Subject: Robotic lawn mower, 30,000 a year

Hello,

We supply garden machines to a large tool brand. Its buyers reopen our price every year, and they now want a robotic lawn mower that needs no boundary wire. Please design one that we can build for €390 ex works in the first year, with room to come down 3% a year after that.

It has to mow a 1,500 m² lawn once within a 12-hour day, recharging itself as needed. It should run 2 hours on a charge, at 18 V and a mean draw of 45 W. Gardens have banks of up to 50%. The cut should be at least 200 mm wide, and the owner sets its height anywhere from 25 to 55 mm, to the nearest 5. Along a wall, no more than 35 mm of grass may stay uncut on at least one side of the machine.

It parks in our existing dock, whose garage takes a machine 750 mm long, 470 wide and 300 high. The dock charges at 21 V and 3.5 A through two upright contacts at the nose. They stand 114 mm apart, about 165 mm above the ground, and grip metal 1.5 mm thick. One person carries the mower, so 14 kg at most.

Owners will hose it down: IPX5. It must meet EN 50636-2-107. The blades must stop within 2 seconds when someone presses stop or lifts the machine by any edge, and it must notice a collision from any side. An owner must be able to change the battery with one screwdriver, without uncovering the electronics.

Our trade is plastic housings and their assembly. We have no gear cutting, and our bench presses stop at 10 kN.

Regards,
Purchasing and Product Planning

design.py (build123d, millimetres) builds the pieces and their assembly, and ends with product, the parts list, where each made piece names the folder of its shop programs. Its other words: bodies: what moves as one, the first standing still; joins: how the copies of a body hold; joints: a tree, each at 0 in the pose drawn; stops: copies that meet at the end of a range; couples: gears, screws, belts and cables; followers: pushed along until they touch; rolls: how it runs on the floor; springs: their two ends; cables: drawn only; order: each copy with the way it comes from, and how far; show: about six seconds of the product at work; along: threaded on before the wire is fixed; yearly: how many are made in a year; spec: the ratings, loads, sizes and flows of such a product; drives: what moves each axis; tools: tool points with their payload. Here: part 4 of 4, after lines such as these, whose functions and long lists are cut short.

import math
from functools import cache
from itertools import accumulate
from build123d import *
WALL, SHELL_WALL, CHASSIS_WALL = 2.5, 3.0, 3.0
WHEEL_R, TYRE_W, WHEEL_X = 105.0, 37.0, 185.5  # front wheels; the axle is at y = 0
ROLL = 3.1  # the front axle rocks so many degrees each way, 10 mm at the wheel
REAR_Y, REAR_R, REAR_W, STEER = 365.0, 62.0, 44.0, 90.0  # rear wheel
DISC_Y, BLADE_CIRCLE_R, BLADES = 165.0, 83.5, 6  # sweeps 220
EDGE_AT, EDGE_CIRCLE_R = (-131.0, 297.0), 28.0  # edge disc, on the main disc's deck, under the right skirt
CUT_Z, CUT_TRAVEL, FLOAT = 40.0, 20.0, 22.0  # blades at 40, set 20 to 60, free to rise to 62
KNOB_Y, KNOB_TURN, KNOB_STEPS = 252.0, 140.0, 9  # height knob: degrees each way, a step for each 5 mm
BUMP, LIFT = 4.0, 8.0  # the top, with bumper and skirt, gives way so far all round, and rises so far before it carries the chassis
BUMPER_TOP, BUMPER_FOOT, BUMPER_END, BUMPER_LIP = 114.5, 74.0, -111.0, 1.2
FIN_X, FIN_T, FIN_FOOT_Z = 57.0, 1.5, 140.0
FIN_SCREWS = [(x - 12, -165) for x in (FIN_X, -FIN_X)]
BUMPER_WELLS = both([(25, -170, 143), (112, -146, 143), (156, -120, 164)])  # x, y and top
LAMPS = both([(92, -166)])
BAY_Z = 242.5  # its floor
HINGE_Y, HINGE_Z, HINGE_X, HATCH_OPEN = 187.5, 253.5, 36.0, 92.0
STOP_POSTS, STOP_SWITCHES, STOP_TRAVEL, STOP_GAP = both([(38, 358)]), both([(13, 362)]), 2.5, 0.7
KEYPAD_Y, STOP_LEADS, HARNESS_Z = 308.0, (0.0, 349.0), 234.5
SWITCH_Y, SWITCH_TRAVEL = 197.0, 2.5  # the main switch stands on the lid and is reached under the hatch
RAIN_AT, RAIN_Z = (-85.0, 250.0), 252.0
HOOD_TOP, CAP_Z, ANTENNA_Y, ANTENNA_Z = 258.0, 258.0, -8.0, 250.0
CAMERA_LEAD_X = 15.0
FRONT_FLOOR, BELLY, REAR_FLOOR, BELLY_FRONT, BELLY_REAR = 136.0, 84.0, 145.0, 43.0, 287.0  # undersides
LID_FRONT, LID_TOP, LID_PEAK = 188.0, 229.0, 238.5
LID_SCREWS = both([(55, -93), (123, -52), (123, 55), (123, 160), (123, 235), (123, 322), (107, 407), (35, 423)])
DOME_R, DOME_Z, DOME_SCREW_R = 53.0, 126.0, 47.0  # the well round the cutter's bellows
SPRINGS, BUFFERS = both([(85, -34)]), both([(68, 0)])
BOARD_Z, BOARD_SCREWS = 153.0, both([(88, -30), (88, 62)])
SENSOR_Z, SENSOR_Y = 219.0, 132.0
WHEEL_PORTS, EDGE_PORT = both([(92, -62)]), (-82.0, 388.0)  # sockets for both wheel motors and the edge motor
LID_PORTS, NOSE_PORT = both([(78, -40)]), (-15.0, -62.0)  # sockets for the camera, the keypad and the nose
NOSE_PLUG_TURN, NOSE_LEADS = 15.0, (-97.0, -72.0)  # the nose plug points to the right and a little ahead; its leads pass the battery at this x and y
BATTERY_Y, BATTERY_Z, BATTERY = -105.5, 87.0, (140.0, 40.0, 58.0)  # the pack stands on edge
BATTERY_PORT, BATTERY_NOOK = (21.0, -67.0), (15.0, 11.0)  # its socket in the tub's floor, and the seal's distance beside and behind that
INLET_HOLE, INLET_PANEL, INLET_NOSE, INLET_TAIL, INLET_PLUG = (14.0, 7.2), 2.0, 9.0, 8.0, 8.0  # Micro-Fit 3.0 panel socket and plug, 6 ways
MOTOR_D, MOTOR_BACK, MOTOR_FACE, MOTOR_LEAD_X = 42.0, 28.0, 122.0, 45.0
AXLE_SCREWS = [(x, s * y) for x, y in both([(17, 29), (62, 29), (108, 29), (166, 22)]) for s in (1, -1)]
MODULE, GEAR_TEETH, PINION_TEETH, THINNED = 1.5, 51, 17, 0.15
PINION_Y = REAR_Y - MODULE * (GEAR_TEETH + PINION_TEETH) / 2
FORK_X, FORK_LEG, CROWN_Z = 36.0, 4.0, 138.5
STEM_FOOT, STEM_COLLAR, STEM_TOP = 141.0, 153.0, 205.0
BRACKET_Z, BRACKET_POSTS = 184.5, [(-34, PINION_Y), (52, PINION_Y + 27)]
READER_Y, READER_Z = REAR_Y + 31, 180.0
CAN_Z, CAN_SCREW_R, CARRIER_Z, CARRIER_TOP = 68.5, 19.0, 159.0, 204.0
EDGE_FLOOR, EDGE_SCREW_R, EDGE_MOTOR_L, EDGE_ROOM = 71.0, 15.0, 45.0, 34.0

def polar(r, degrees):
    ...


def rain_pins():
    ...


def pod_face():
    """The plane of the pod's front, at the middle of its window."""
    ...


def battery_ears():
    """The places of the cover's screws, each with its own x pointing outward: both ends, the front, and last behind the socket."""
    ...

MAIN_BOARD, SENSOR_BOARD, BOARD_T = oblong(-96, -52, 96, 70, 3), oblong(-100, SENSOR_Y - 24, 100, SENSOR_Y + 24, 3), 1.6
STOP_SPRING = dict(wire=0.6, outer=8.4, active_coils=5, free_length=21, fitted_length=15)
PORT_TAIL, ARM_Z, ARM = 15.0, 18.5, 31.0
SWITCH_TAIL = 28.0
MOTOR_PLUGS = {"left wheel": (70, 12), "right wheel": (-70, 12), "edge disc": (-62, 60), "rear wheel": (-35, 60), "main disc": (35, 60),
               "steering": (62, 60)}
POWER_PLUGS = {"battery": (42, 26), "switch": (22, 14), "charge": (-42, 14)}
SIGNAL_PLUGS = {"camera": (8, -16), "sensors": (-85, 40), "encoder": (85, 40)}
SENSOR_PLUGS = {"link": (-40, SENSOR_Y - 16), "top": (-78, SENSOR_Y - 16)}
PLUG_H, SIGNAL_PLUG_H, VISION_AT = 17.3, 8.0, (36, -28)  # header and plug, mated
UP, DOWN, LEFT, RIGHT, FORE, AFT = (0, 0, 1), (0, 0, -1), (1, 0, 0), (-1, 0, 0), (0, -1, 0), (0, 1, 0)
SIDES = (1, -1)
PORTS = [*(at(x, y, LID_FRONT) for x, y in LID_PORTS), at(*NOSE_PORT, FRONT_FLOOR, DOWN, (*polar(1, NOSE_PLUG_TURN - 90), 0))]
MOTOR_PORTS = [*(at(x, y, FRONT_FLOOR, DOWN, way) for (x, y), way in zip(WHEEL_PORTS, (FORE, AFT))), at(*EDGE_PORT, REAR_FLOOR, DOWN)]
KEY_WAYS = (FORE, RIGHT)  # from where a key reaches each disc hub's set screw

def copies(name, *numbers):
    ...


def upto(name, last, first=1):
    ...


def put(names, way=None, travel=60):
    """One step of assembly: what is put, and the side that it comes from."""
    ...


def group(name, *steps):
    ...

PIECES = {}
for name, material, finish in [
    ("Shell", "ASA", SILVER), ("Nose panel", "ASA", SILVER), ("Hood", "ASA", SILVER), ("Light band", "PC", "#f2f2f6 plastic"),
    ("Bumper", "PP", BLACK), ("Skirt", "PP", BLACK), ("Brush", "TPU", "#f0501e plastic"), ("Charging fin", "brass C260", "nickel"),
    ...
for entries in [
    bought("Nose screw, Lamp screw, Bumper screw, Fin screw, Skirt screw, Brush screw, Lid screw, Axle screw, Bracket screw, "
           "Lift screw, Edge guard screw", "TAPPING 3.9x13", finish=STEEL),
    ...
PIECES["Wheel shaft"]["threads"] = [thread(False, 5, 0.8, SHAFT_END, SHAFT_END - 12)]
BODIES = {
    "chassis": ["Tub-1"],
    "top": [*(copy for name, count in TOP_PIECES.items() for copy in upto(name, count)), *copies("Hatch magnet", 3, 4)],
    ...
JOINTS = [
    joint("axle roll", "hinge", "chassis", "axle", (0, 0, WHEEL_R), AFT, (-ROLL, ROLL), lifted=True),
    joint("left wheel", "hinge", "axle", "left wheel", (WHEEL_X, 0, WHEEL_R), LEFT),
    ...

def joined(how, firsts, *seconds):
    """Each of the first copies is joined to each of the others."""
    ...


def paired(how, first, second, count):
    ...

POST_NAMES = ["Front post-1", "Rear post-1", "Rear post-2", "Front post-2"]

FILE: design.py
JOINS = [
    *joined("snap", "Vent-1", "Tub-1"), *joined("snap", POST_NAMES, "Lid-1"),
    *joined("press", [*upto("Tolerance ring", 2), "Stem seal-1", *upto("Buffer", 2)], "Tub-1"),
    *paired("press", "Stem bearing outer", "Tolerance ring", 2),
    *joined("glue", "Battery pad-1", "Battery-1"),
    *joined("press", "Battery seal-1", "Battery cover-1"), *joined("snap", "Battery socket-1", "Tub-1", "Battery plug-1"),
    *joined("solder", [*upto("Motor plug", 6), *upto("Power plug", 3), *upto("Signal plug", 3), "Vision computer-1"], "Main board-1"),
    *joined("solder", copies("Signal plug", 4, 5), "Sensor board-1"),
    *joined("glue", "Light band-1", "Nose panel-1"), *joined("glue", [*upto("Magnet", 2), *upto("Fin liner", 2), "Top panel-1"], "Shell-1"),
    *paired("press", "Hinge pin", "Hinge block", 2), *joined("glue", upto("Hatch magnet", 2), "Hatch-1"),
    *joined("glue", ["Keypad-1", *upto("Stop switch", 2), *copies("Hatch magnet", 3, 4)], "Top panel-1"),
    *joined("press", upto("Rain pin", 2), "Top panel-1"), *joined("press", "Knob ring-1", "Height knob-1"),
    *joined("press", "Rain plug-1", *upto("Rain pin", 2)), *joined("press", "Stop plug-1", "Keypad-1"),
    *joined("press", upto("Linear bushing", 4), "Cutter carrier-1"), *paired("press", "Wheel insert", "Wheel rim", 2),
    *joined("glue", ["Camera pod-1", *upto("Lens window", 2), *upto("Range window", 2)], "Bezel-1"),
    *joined("glue", ["Antenna-1", "Antenna cap-1"], "Hood-1"), *joined("glue", "Warning label-1", "Antenna cap-1"),
    *paired("press", "Pivot bush", "Axle hanger", 2),
    *joined("press", upto("Wheel bearing inner", 2), "Wheel shaft-1"), *joined("press", upto("Wheel bearing inner", 4, 3), "Wheel shaft-2"),
    *paired("snap", "Wheel circlip", "Wheel shaft", 2), *paired("snap", "Hub cap", "Wheel cover", 2),
    *paired("press", "Front tyre", "Wheel rim", 2),  # stretched over the rim and its keys
    *joined("press", ["Fork-1", "Stem bung-1", *upto("Stem bearing inner", 2)], "Steering stem-1"),
    *joined("glue", "Encoder ring-1", "Steering stem-1"), *joined("snap", "Stem circlip-1", "Steering stem-1"),
    *joined("snap", "Pinion circlip-1", "Steering motor shaft-1"), *joined("glue", "Rear tyre-1", "Hub motor drum-1"),
    # The knurled inserts are melted in
    *joined("press", upto("Blade insert", BLADES), "Main disc-1"), *joined("press", copies("Blade insert", 7, 8), "Edge disc-1"),
]


def drive_steps(n, way):
    """The bare shaft stands on an anvil and takes its bearings; then it slides onto the gearmotor and gets its seal."""
    return [group(f"shaft {n}", put(f"Wheel shaft-{n}"),
                  *(put([f"Wheel bearing inner-{k}", f"Wheel bearing outer-{k}"], way, 80) for k in (2 * n - 1, 2 * n)),
                  put(f"Wheel circlip-{n}", way)),
            group(f"drive {n}", put([f"Wheel motor-{n}", f"Wheel motor shaft-{n}"]), put(f"Motor plate-{n}", way),
                  put(upto("Motor plate screw", 4 * n, 4 * n - 3), way),
                  put(f"@shaft {n}", way), put(upto("Shaft set screw", 2 * n, 2 * n - 1), AFT), put(f"Wheel seal-{n}", way))]


def wheel_steps(n, way):
    inward = [-v for v in way]
    return [group(f"wheel {n}", put(f"Wheel rim-{n}"), put(f"Wheel insert-{n}", inward), put(f"Front tyre-{n}", way),
                  put(f"Wheel cover-{n}", way), put(upto("Cover screw", 5 * n, 5 * n - 4), inward)),
            put(f"@wheel {n}", way, 80), put(f"Wheel washer-{n}", way), put(f"Wheel screw-{n}", way), put(f"Hub cap-{n}", way)]


def disc_steps(n, disc, first, last):
    return [put(f"Disc hub-{n}", DOWN), put(f"Hub screw-{n}", DOWN), put(f"Hub set screw-{n}", KEY_WAYS[n - 1], 150),
            group(disc, put(f"{disc}-1"), *(put(upto(name, last, first), DOWN) for name in ("Blade insert", "Blade", "Blade screw"))),
            put(f"@{disc}", DOWN), put(upto("Disc screw", 4 * n, 4 * n - 3), DOWN)]


def socket_steps(n, way):
    """A socket gets its O-ring and goes into its hole."""
    socket = [*upto("Panel socket", len(PORTS)), *upto("Motor socket", len(MOTOR_PORTS))][n - 1]
    return [group(f"socket {n}", put(socket), put(f"Socket seal-{n}", [-v for v in way])), put(f"@socket {n}", way)]


POD_FRONT = tuple(round(v, 4) for v in pod_face().z_dir)
ORDER = [
    put("Tub-1"), *(step for n in (3, 4, 5, 6) for step in socket_steps(n, DOWN)), put(upto("Socket nut", 6, 3), UP),
    put(["Vent-1", *upto("Buffer", 2)], DOWN), put("Battery socket-1", UP),
    # steering: the lower bearing is pressed onto the bare stem by its inner ring, and into the tower by its outer ring
    group("stem", put("Steering stem-1"), put(["Stem bearing inner-1", "Stem bearing outer-1"], UP)),
    put("Tolerance ring-1", DOWN), put("@stem", DOWN, 80), put("Stem seal-1", DOWN),
    # the upper bearing is pressed by both rings, with an anvil under the stem's foot; then the bare fork, with the anvil on the stem's top
    put("Tolerance ring-2", UP), put(["Stem bearing inner-2", "Stem bearing outer-2"], UP), put("Fork-1", DOWN),
    group("hub motor", put(["Hub motor axle-1", "Hub motor drum-1"]), put("Rear tyre-1", LEFT, 80)),
    put("@hub motor", DOWN, 100), put("Axle nut-1", LEFT), put("Axle nut-2", RIGHT),
    put("Cable duct-1", AFT), put(upto("Duct screw", 2), LEFT), put("Stem bung-1", UP),
    group("steering drive", put(["Steering motor-1", "Steering motor shaft-1"]), put("Steering bracket-1", UP),
          put(upto("Steering motor screw", 4), UP), put("Steering pinion-1", UP), put("Pinion circlip-1", UP)),
    put("@steering drive", UP, 80), put(upto("Bracket screw", 2), UP), put(["Encoder ring-1", "Encoder reader-1"], UP),
    put(upto("Reader screw", 2), UP), put("Steering gear-1", UP), put("Stem circlip-1", UP),
    # front axle
    *drive_steps(1, LEFT), *drive_steps(2, RIGHT),
    *(group(f"hanger {n}", put(f"Axle hanger-{n}"), put(f"Pivot bush-{n}", way)) for n, way in ((1, FORE), (2, AFT))),
    group("axle", put("Axle bottom-1"), put("@drive 1", UP), put("@drive 2", UP), put("Pivot pin-1", UP), put("Axle top-1", UP),
          put(upto("Axle screw", len(AXLE_SCREWS)), DOWN), put("@hanger 1", AFT), put("@hanger 2", FORE), put(upto("Axle spring", 2), UP)),
    put("@axle", DOWN, 110), put(upto("Hanger screw", 4), DOWN), *(put([f"Lead plug-{n}", f"Lead plug ring-{n}"], DOWN, 20) for n in (1, 2)),
    # cutter deck
    group("carrier", put("Cutter carrier-1"), put(upto("Linear bushing", 2), DOWN), put(upto("Linear bushing", 4, 3), UP)),
    put([*upto("Guide rod", 2), "Height cam-1"], UP, 150), put("Deck lifter-1", UP, 120), put("@carrier", UP, 180),
    put("Motor seal-1", UP, 190), put(["Cutter motor-1", "Cutter motor shaft-1"], UP, 190), put("Bellows-1", DOWN, 90),
    put("Bellows ring-1", DOWN, 90), put(upto("Bellows screw", 4), DOWN, 90),
    # the skirt lies on the upturned tub until the deck shuts it in; it is screwed to the top at the end
    group("skirt", put("Skirt-1"), put(upto("Brush", 2), UP), put(upto("Brush screw", 4), UP)), put("@skirt", DOWN, 190),
    group("guard", put("Disc guard-1"), put([*upto("Cutter motor limiter", 4), *upto("Edge motor limiter", 4)], DOWN),
          put(["Edge motor-1", "Edge motor shaft-1"], UP), put(upto("Edge motor screw", 4), DOWN), *disc_steps(2, "Edge disc", 7, 8),
          put("Edge guard-1", DOWN), put(upto("Edge guard screw", 3), DOWN)),
    put("@guard", DOWN, 130), put(upto("Cutter motor screw", 4), DOWN), *disc_steps(1, "Main disc", 1, BLADES),
    put(["Lead plug-3", "Lead plug ring-3"], DOWN, 20),
    # main board
    group("main board", put("Main board-1"),
          put([*upto("Motor plug", 6), *upto("Power plug", 3), *upto("Signal plug", 3), "Vision computer-1"], UP)),
    put("@main board", UP, 90), put(upto("Board screw", 4), UP), put("Lid seal-1", UP, 90),
    # the lid closes the tub
    group("sensor board", put("Sensor board-1"), put(copies("Signal plug", 4, 5), DOWN)),
    group("switch", put(["Main switch-1", "Switch button-1"]), put("Switch seal-1", DOWN)),
    group("lid", put("Lid-1"), *socket_steps(1, UP), *socket_steps(2, UP), put(upto("Socket nut", 2), DOWN),
          put([*POST_NAMES, "Knob seal-1"], UP), put("@switch", UP), put("Switch nut-1", DOWN, 90),
          put(["Detent body-1", "Detent ball-1"], UP), put("Height knob-1", UP, 80), put("Knob ring-1", DOWN, 80),
          put("@sensor board", DOWN, 80), put(copies("Board screw", 5, 6), DOWN, 80)),
    put("@lid", UP, 100), put(upto("Lid screw", len(LID_SCREWS)), UP, 90),
    *wheel_steps(1, LEFT), *wheel_steps(2, RIGHT),
    # the top is built aside, plugged in on its slack leads, set on the posts and screwed from below
    group("bezel", put("Bezel-1"), put([*upto("Lens window", 2), *upto("Range window", 2)], POD_FRONT)),
    group("pod", put("Camera pod-1"), put("@bezel", POD_FRONT), put("Hood-1", UP), put(upto("Hood screw", 4), DOWN), put("Antenna-1", UP),
          put("Antenna cap-1", UP), put("Warning label-1", UP), put("Camera-1", DOWN), put(upto("Camera screw", 2), DOWN)),
    group("hatch", put("Hatch-1"), put([*upto("Hinge block", 2), *upto("Hatch magnet", 2)], DOWN), put("Hinge pin-1", LEFT, 14),
          put("Hinge pin-2", RIGHT, 14)),
    group("panel", put("Top panel-1"), put("@pod", UP, 80), put(upto("Pod screw", 4), DOWN),
          put(["Keypad-1", *upto("Rain pin", 2), *copies("Hatch magnet", 3, 4)], UP),
          *(put([f"Stop switch-{n}", f"Switch plunger-{n}"], UP) for n in (1, 2)), put("Stop plug-1", AFT, 15), put("Rain plug-1", DOWN),
          put(upto("Stop spring", 2), UP), put("Stop bar-1", UP),
          put(upto("Stop washer", 2), DOWN), put(upto("Stop screw", 2), DOWN), put("@hatch", UP), put(upto("Hinge screw", 2), DOWN)),
    group("nose panel", put("Nose panel-1"), put("Light band-1", AFT, 140)),
    group("nose", put("Bumper-1"), put(upto("Lamp", 2), UP), put(upto("Lamp screw", 2), UP), put("@nose panel", UP, 80),
          put(upto("Nose screw", 4), UP)),
    group("top", put("Shell-1"), put(upto("Fin liner", 2), UP),
          put([*upto("Magnet", 2), *upto("Post socket", 4), *upto("Charging fin", 2)], DOWN, 130),
          put(upto("Socket screw", 8), DOWN, 90), put(upto("Ring terminal", 2), DOWN), put(upto("Fin screw", 2), DOWN), put("@nose", DOWN, 90),
          put(upto("Bumper screw", 6), DOWN, 100), put("@panel", UP, 90)),
    *(put([f"Angled plug-{n}", f"Plug ring-{n}"], UP) for n in (1, 2)), put("@top", UP, 200), put(["Angled plug-3", "Plug ring-3"], DOWN),
    put(upto("Skirt screw", 6), DOWN, 140), put(upto("Lift washer", 2), DOWN, 90), put(upto("Lift screw", 2), DOWN, 90),
    # the battery goes into the finished mower from below, and is changed the same way
    put("Battery-1", DOWN, 150), put(["Battery pad-1", "Battery plug-1"], DOWN),
    group("battery cover", put("Battery cover-1"), put("Battery seal-1", UP)),
    put("@battery cover", DOWN, 140), put(upto("Battery screw", len(battery_ears())), DOWN, 140),
]


def cable(d, finish, *points, on="chassis"):
    """Points are (x, y, z, direction), on the cable's body unless another's name follows."""
    return {"d": d, "finish": finish, "through": [[p[4] if len(p) > 4 else on, list(p[:3]), list(p[3])] for p in points]}


def into(plug, r, way=FORE, high=PLUG_H):
    """A cable's last bend, down into a plug on the main board."""
    x, y, z = *plug, BOARD_Z + BOARD_T + high
    return [(x - way[0] * r, y - way[1] * r, z + r, way), (x, y, z, DOWN)]


def out_of(port):
    """The first bend of a lid socket's pigtail."""
    x, y, z = *port, LID_FRONT - PORT_TAIL
    return [(x, y, z, DOWN), (x, y + 10, z - 10, AFT)]


def wheel_leads(side, port, name):
    """From a wheel motor to its plug under the tub, and the socket's pigtail to the main board."""
    x, y, lead, inward = *port, side * MOTOR_LEAD_X, (-side, 0, 0)
    return [cable(4.5, SHEATH, (lead, -MOTOR_D / 2, WHEEL_R, FORE, "axle"), (lead, -36, WHEEL_R, FORE, "axle"),
                  (x - side * ARM, y, FRONT_FLOOR - ARM_Z, (side, 0, 0))),
            cable(4.5, SHEATH, (x, y, FRONT_FLOOR + PORT_TAIL, UP), (x + side * 4, y + 18, 169, AFT), (x + side * 9, -6, 182, (0, 0.95, 0.3)),
                  *into(MOTOR_PLUGS[name], 14, inward))]


def nose_lead(d, finish, lane, dz, *start):
    """From its start on the top, round the battery cover's right end, into the plug under the tub; the bends give it slack for lift and bump.
    It lies by lane outside the middle of the bundle, and by dz above it."""
    (x, y), z, r = NOSE_LEADS, FRONT_FLOOR - ARM_Z + dz, 14
    way = Vector(*polar(1, NOSE_PLUG_TURN))
    end = Vector(*NOSE_PORT, z) - way * ARM + Vector(*polar(lane, NOSE_PLUG_TURN + 90))
    return cable(d, finish, *((*p, "top") for p in start), (x - lane, BATTERY_Y - 15, z, AFT, "top"), (x - lane, y - r, z, AFT),
                 (x + r, y + lane, z, LEFT), (*end, tuple(way)))


def across_nose(lane, z):
    """The left leads cross the bumper's shelf in front of its middle screw wells, which keep them on it."""
    x, y = BUMPER_WELLS[0][0], BUMPER_WELLS[0][1] - 11
    return [(x, y - lane, z, RIGHT), (-x, y - lane, z, RIGHT)]


def fin_lead(x, y, side, finish):
    """From a fin's ring terminal; it turns short of the battery's bay."""
    y, z, r, lane = y + 16, FIN_FOOT_Z - 1.8, 7.5, side * 1.4
    turn = [(x - r, y + r, z, RIGHT)] if side < 0 else [(x, y + r, z - r, DOWN), (x, y, z - 2 * r, FORE), *across_nose(lane, z - 2 * r)]
    return nose_lead(2.4, finish, lane, 1.4, (x, y, z, AFT), *turn)


def lamp_lead(x, y, side, dx, finish):
    x, y, z, r, lane = x + side * dx, y - 5, BUMPER_TOP + 12, 8 + dx, -side * dx
    turn = [] if side < 0 else [(x - r, y + r, z, RIGHT), *across_nose(lane, z)]
    return nose_lead(1.2, finish, lane, -1.4, (x, y, z, AFT), *turn)


# Rails
#   battery 18 V: from the 5S2P pack and its protection board, by the plug in its bay (two pins for plus, three for minus, one for
#   the thermistor), through a 15 A fuse, the main switch and a 2 milliohm shunt;
#   the nose fins charge it at 21 V, 3.5 A through a fuse and a diode
#   motor rail 18 V, 11 A with all motors at their rating: through the 16 A relay K1; the controller reads the shunt and holds the sum under 15 A
#   5 V, 2 A: step-down converter, for camera, vision computer, lamps, Hall sensors and relays; the controller shuts it off in standby
#   3.3 V, 0.5 A: a converter of its own, for controller, inertial sensor, encoder, sensor board and keypad
# Stop
#   the coils of K1 and K2 run through both stop switches, a transistor of the controller and one that the sensor board opens in a lift
#   K1's back contact sets the five small drivers to brake and feeds them through 33 ohms, which also precharges the motor rail
#   it switches the main disc's driver off, and K2's back contacts short that motor through two resistors: 7 A, at rest in under 2 s
# Loads, each motor on its own three-phase driver (8 A peak) with its own current limit and brake line
#   left and right wheel, rear wheel, edge disc: 1.5 A, 3 A peak;  main disc: 4.1 A, 8 A peak;  steering: 0.7 A, 2 A peak
#   each motor cable has three phases, the Hall sensors' supply and their three signals; the wheel and edge motors plug in outside the tub,
#   and the hub motor's plug gets its housing after the cable is threaded up the stem
#   steering encoder, camera and sensor board have a signal plug each on the main board
#   stop switches, keypad and rain pins share one harness to the sensor board, which carries two lift and two bump sensors
#   the nose plug carries the charge on two pins each way
SHEATH, RED = "black rubber", "red plastic"
SENSOR_PLUG_Z, ARM_END = SENSOR_Z - BOARD_T - SIGNAL_PLUG_H, (LID_PORTS[0][1] + ARM, LID_FRONT + ARM_Z)
EDGE_LEAD = (*polar(1, 15), 0)  # the way that the edge motor's cable leaves its side
PACK_LEAD_Z, PACK_BEND = FRONT_FLOOR - INLET_NOSE - INLET_PLUG, BATTERY_PORT[1] - BATTERY_Y - BATTERY[1] / 2  # the pack's lead
CABLES = [
    cable(6, RED, (BATTERY_PORT[0], BATTERY_PORT[1] - PACK_BEND, PACK_LEAD_Z - PACK_BEND, AFT), (*BATTERY_PORT, PACK_LEAD_Z, UP)),
    cable(6, RED, (*BATTERY_PORT, FRONT_FLOOR + INLET_TAIL, UP), (*BATTERY_PORT, 157, UP), (33, -51, 177, (0.6, 0.8, 0)), (48, -21, 180, (0.25, 0.95, 0.2)),
          *into(POWER_PLUGS["battery"], 19, (-0.28, 0.96, 0))),
    cable(6, RED, (8.5, SWITCH_Y, LID_PEAK - SWITCH_TAIL + 3.5, LEFT), (29, SWITCH_Y - 21, 211, FORE), (22, 95, 206, FORE),
          *into(POWER_PLUGS["switch"], 20)),
    *wheel_leads(1, WHEEL_PORTS[0], "left wheel"), *wheel_leads(-1, WHEEL_PORTS[1], "right wheel"),
    cable(5.5, SHEATH, (0, DISC_Y, CAN_Z + 65, UP, "deck"), (0, DISC_Y, 162, UP, "deck"), (0, 138, 186, FORE, "deck"),
          *into(MOTOR_PLUGS["main disc"], 18, (0.6, -0.8, 0))),
    cable(4.5, SHEATH, (EDGE_AT[0] + 21 * EDGE_LEAD[0], EDGE_AT[1] + 21 * EDGE_LEAD[1], EDGE_FLOOR + EDGE_MOTOR_L - 6, EDGE_LEAD, "deck"),
          (-72, 321, 128, (0.3, 1, 0.15)),  # a loop that takes up the cutting height and the float
          (EDGE_PORT[0], EDGE_PORT[1] - ARM, REAR_FLOOR - ARM_Z, AFT)),
    cable(4.5, SHEATH, (*EDGE_PORT, REAR_FLOOR + PORT_TAIL, UP), (EDGE_PORT[0], EDGE_PORT[1] - 20, 182, FORE), (-82, 150, 184, FORE),
          *into(MOTOR_PLUGS["edge disc"], 16)),
    cable(4, SHEATH, (FORK_X - 3, REAR_Y, REAR_R + 7.5, UP), (FORK_X - 4.1, REAR_Y, CROWN_Z - 14.4, UP), (FORK_X - 16.2, REAR_Y, CROWN_Z - 2.3, RIGHT),
          (12.1, REAR_Y, CROWN_Z - 2.3, RIGHT), (0, REAR_Y, CROWN_Z + 9.8, UP), (0, REAR_Y, STEM_TOP + 1.5, UP, "chassis"),
          (-14, REAR_Y, 220.5, RIGHT, "chassis"), (-72, 305, 204, FORE, "chassis"), (-64, 170, 194, FORE, "chassis"),
          *((*p, "chassis") for p in into(MOTOR_PLUGS["rear wheel"], 16)), on="fork"),
    cable(4, SHEATH, (85, PINION_Y - 15.5, BRACKET_Z - 18, FORE), (78, 180, 178, FORE), *into(MOTOR_PLUGS["steering"], 16)),
    cable(2.5, SHEATH, (5, READER_Y - 6, 187.5, LEFT), (40, READER_Y - 6, 187.5, LEFT), (88, 335, 192, FORE),
          *into(SIGNAL_PLUGS["encoder"], 16, high=SIGNAL_PLUG_H)),
    # inside the lid, with loops that let it be lifted to reach the plugs
    cable(3, SHEATH, *out_of(LID_PORTS[0]), (58, -2, 177, (-0.6, 0.6, 0.5)), (34, 4, 188, RIGHT), *into(SIGNAL_PLUGS["camera"], 12, RIGHT, SIGNAL_PLUG_H)),
    cable(3, SHEATH, *out_of(LID_PORTS[1]), (-54, 10, 180, (0, 0.9, 0.4)), (-78, SENSOR_PLUGS["top"][1] - 11, SENSOR_PLUG_Z - 11, AFT),
          (*SENSOR_PLUGS["top"], SENSOR_PLUG_Z, UP)),
    cable(3.5, SHEATH, (*SENSOR_PLUGS["link"], SENSOR_PLUG_Z, DOWN), (-40, SENSOR_PLUGS["link"][1] - 12, SENSOR_PLUG_Z - 12, FORE), (-40, 62, 200, FORE),
          *into(SIGNAL_PLUGS["sensors"], 14, RIGHT, SIGNAL_PLUG_H)),
    cable(4.5, SHEATH, (*NOSE_PORT, FRONT_FLOOR + PORT_TAIL, UP), (*NOSE_PORT, 160, UP), (-20, -44, 176, (-0.4, 0.9, 0)),
          *into(POWER_PLUGS["charge"], 14, (-0.4, 0.9, 0))),
    # on the floating top
    cable(5, SHEATH, (CAMERA_LEAD_X, -66, 214, AFT), (CAMERA_LEAD_X, -15, 211, AFT), (19, 25, 219, (0.3, 0.9, 0.3)), (48, 52, 227, LEFT),
          (76, 25, 217, (0.2, -0.9, -0.4), "chassis"), (LID_PORTS[0][0], *ARM_END, FORE, "chassis"), on="top"),

    cable(1.4, SHEATH, (0, ANTENNA_Y - 19, 255.5, FORE), (0, ANTENNA_Y - 25.5, 249, DOWN), (0, ANTENNA_Y - 25.5, 243, DOWN), (0, -41, 235.5, FORE),
          (0, -66, 235.5, FORE), on="top"),
    cable(4.5, SHEATH, (-8, KEYPAD_Y, HARNESS_Z, RIGHT), (-43, KEYPAD_Y, HARNESS_Z, RIGHT), (-66, 285, HARNESS_Z, FORE), (-66, 85, HARNESS_Z, FORE),
          (-74, 32, 219, (-0.1, -0.9, -0.4), "chassis"), (LID_PORTS[1][0], *ARM_END, FORE, "chassis"), on="top"),
    cable(1.6, RED, (6.5, STOP_SWITCHES[0][1], 247.5, RIGHT), (-6.5, STOP_SWITCHES[0][1], 247.5, RIGHT), on="top"),
    *(cable(1.6, RED, (s * 9, 359, 247.5, (-s * 0.5, -0.85, 0)), (s * 1.5, STOP_LEADS[1], 240, DOWN), (s * 1.5, STOP_LEADS[1] - 5.5, HARNESS_Z, FORE),
            (s * 1.5, KEYPAD_Y + 14, HARNESS_Z, FORE), on="top") for s in SIDES),
    *(cable(1.2, SHEATH, (x, y, RAIN_Z - WALL - 6, DOWN), (x + s, y + 9, HARNESS_Z, AFT), (x + s, 290, HARNESS_Z, AFT),
            (-62, KEYPAD_Y + 4.4 - s * 0.8, HARNESS_Z, LEFT), (-6, KEYPAD_Y + 4.4 - s * 0.8, HARNESS_Z, LEFT), on="top")
      for (x, y), s in zip(rain_pins(), SIDES)),
    *(fin_lead(x, y, s, finish) for (x, y), s, finish in zip(FIN_SCREWS, SIDES, (RED, SHEATH))),
    *(lamp_lead(x, y, s, dx, finish) for (x, y), s in zip(LAMPS, SIDES) for dx, finish in ((0.8, RED), (2.2, SHEATH))),
]


product = {
    "name": "Robotic lawn mower",
    "yearly": 30000,
    "pieces": PIECES,
    "bodies": BODIES,
    "joins": JOINS,
    "joints": JOINTS,
    "stops": [
        {"joint": "axle roll", "at": -ROLL, "between": ["Axle top-1", "Buffer-1"]},
        {"joint": "axle roll", "at": ROLL, "between": ["Axle top-1", "Buffer-2"]},
        *({"joint": "height knob", "at": s * KNOB_TURN, "between": ["Height knob-1", "Lid-1"]} for s in SIDES),
        {"joint": "deck float", "at": 0, "between": ["Cutter carrier-1", "Deck lifter-1"]},
        {"joint": "deck float", "at": FLOAT, "between": ["Cutter carrier-1", "Lid-1"]},
        {"joint": "lift", "at": 0, "between": ["Post socket-1", "Front post-1"]},
        {"joint": "lift", "at": LIFT, "between": ["Lift washer-1", "Tub-1"]},
        {"joint": "hatch", "at": 0, "between": ["Hatch-1", "Top panel-1"]},
        {"joint": "hatch", "at": HATCH_OPEN, "between": ["Hatch-1", "Hinge block-1"]},
        {"joint": "stop", "at": 0, "between": ["Stop washer-1", "Top panel-1"]},
        {"joint": "stop", "at": STOP_TRAVEL, "between": ["Stop bar-1", "Top panel-1"]},
    ],
    "couples": [{"follows": "steering motor", "drive": "steering", "ratio": -GEAR_TEETH / PINION_TEETH,
                 "between": ["Steering pinion-1", "Steering gear-1"]}],
    "followers": [
        {"joint": "cutting height", "between": ["Deck lifter-1", "Height cam-1"], "toward": -1},
        {"joint": "detent", "between": ["Detent ball-1", "Height knob-1"], "toward": -1},
        *({"joint": f"stop switch {n}", "between": [f"Switch plunger-{n}", "Stop bar-1"], "toward": -1} for n in (1, 2)),
    ],
    "springs": [
        *({"copy": f"Axle spring-{n}", "from": ["axle", [x, y, WHEEL_R + 3]], "to": ["chassis", [x, y, FRONT_FLOOR]]}
          for n, (x, y) in enumerate(SPRINGS, 1)),
        # The bellows is a seal that folds, and carries next to nothing
        {"copy": "Bellows-1", "from": ["deck", [0, DISC_Y, CAN_Z]], "to": ["chassis", [0, DISC_Y, DOME_Z]]},
        *({"copy": f"Stop spring-{n}", "from": ["top", [x, y, BAY_Z]], "to": ["stop bar", [x, y, BAY_Z + STOP_SPRING["fitted_length"]]]}
          for n, (x, y) in enumerate(STOP_POSTS, 1)),
    ],
    "rolls": {"along": list(FORE), "wheels": [["left wheel", "Front tyre-1"], ["right wheel", "Front tyre-2"], ["rear wheel", "Rear tyre-1"]]},
    "drives": [
        *({"joint": name, "by": [f"Wheel motor-{n}", f"Wheel motor shaft-{n}"], "rated": 3, "peak": 5, "speed": 246}
          for n, name in ((1, "left wheel"), (2, "right wheel"))),
        {"joint": "steering", "by": ["Steering motor-1", "Steering motor shaft-1"], "rated": 2.5, "peak": 4, "speed": 90},
        {"joint": "rear wheel", "by": ["Hub motor axle-1", "Hub motor drum-1"], "rated": 2.5, "peak": 4, "speed": 420},
        {"joint": "main disc", "by": ["Cutter motor-1", "Cutter motor shaft-1"], "rated": 0.2, "peak": 0.4, "speed": 16800},
        {"joint": "edge disc", "by": ["Edge motor-1", "Edge motor shaft-1"], "rated": 0.07, "peak": 0.14, "speed": 21000},
    ],
    "tools": [{"on": "Main disc-1", "at": [0, DISC_Y, CUT_Z], "payload_kg": 0}],
    "cables": CABLES,
    "order": ORDER,
    "show": [
        {"move": {"hatch": 85}, "seconds": 0.7},
        {"move": {"height knob": -105}, "seconds": 0.7},
        {"move": {"main switch": SWITCH_TRAVEL}, "seconds": 0.2},
        {"move": {"hatch": 0}, "seconds": 0.5},
        {"move": {"roll": 500, "main disc": 2160, "edge disc": 2700, "deck float": 12}, "seconds": 2, "steady": True},
        {"move": {"steering": 60, "main disc": 3240, "edge disc": 4050, "deck float": 0}, "seconds": 1, "steady": True},
        {"move": {"steering": 0, "roll": 750, "main disc": 4320, "edge disc": 5400}, "seconds": 1, "steady": True},
        {"move": {"stop": STOP_TRAVEL}, "seconds": 0.3},
    ],
    "spec": {"size": [425, 680, 260], "grams": 12000, "volts": 18, "watts": 45, "ip": 5, "run_hours": 2},  # IPX5
}
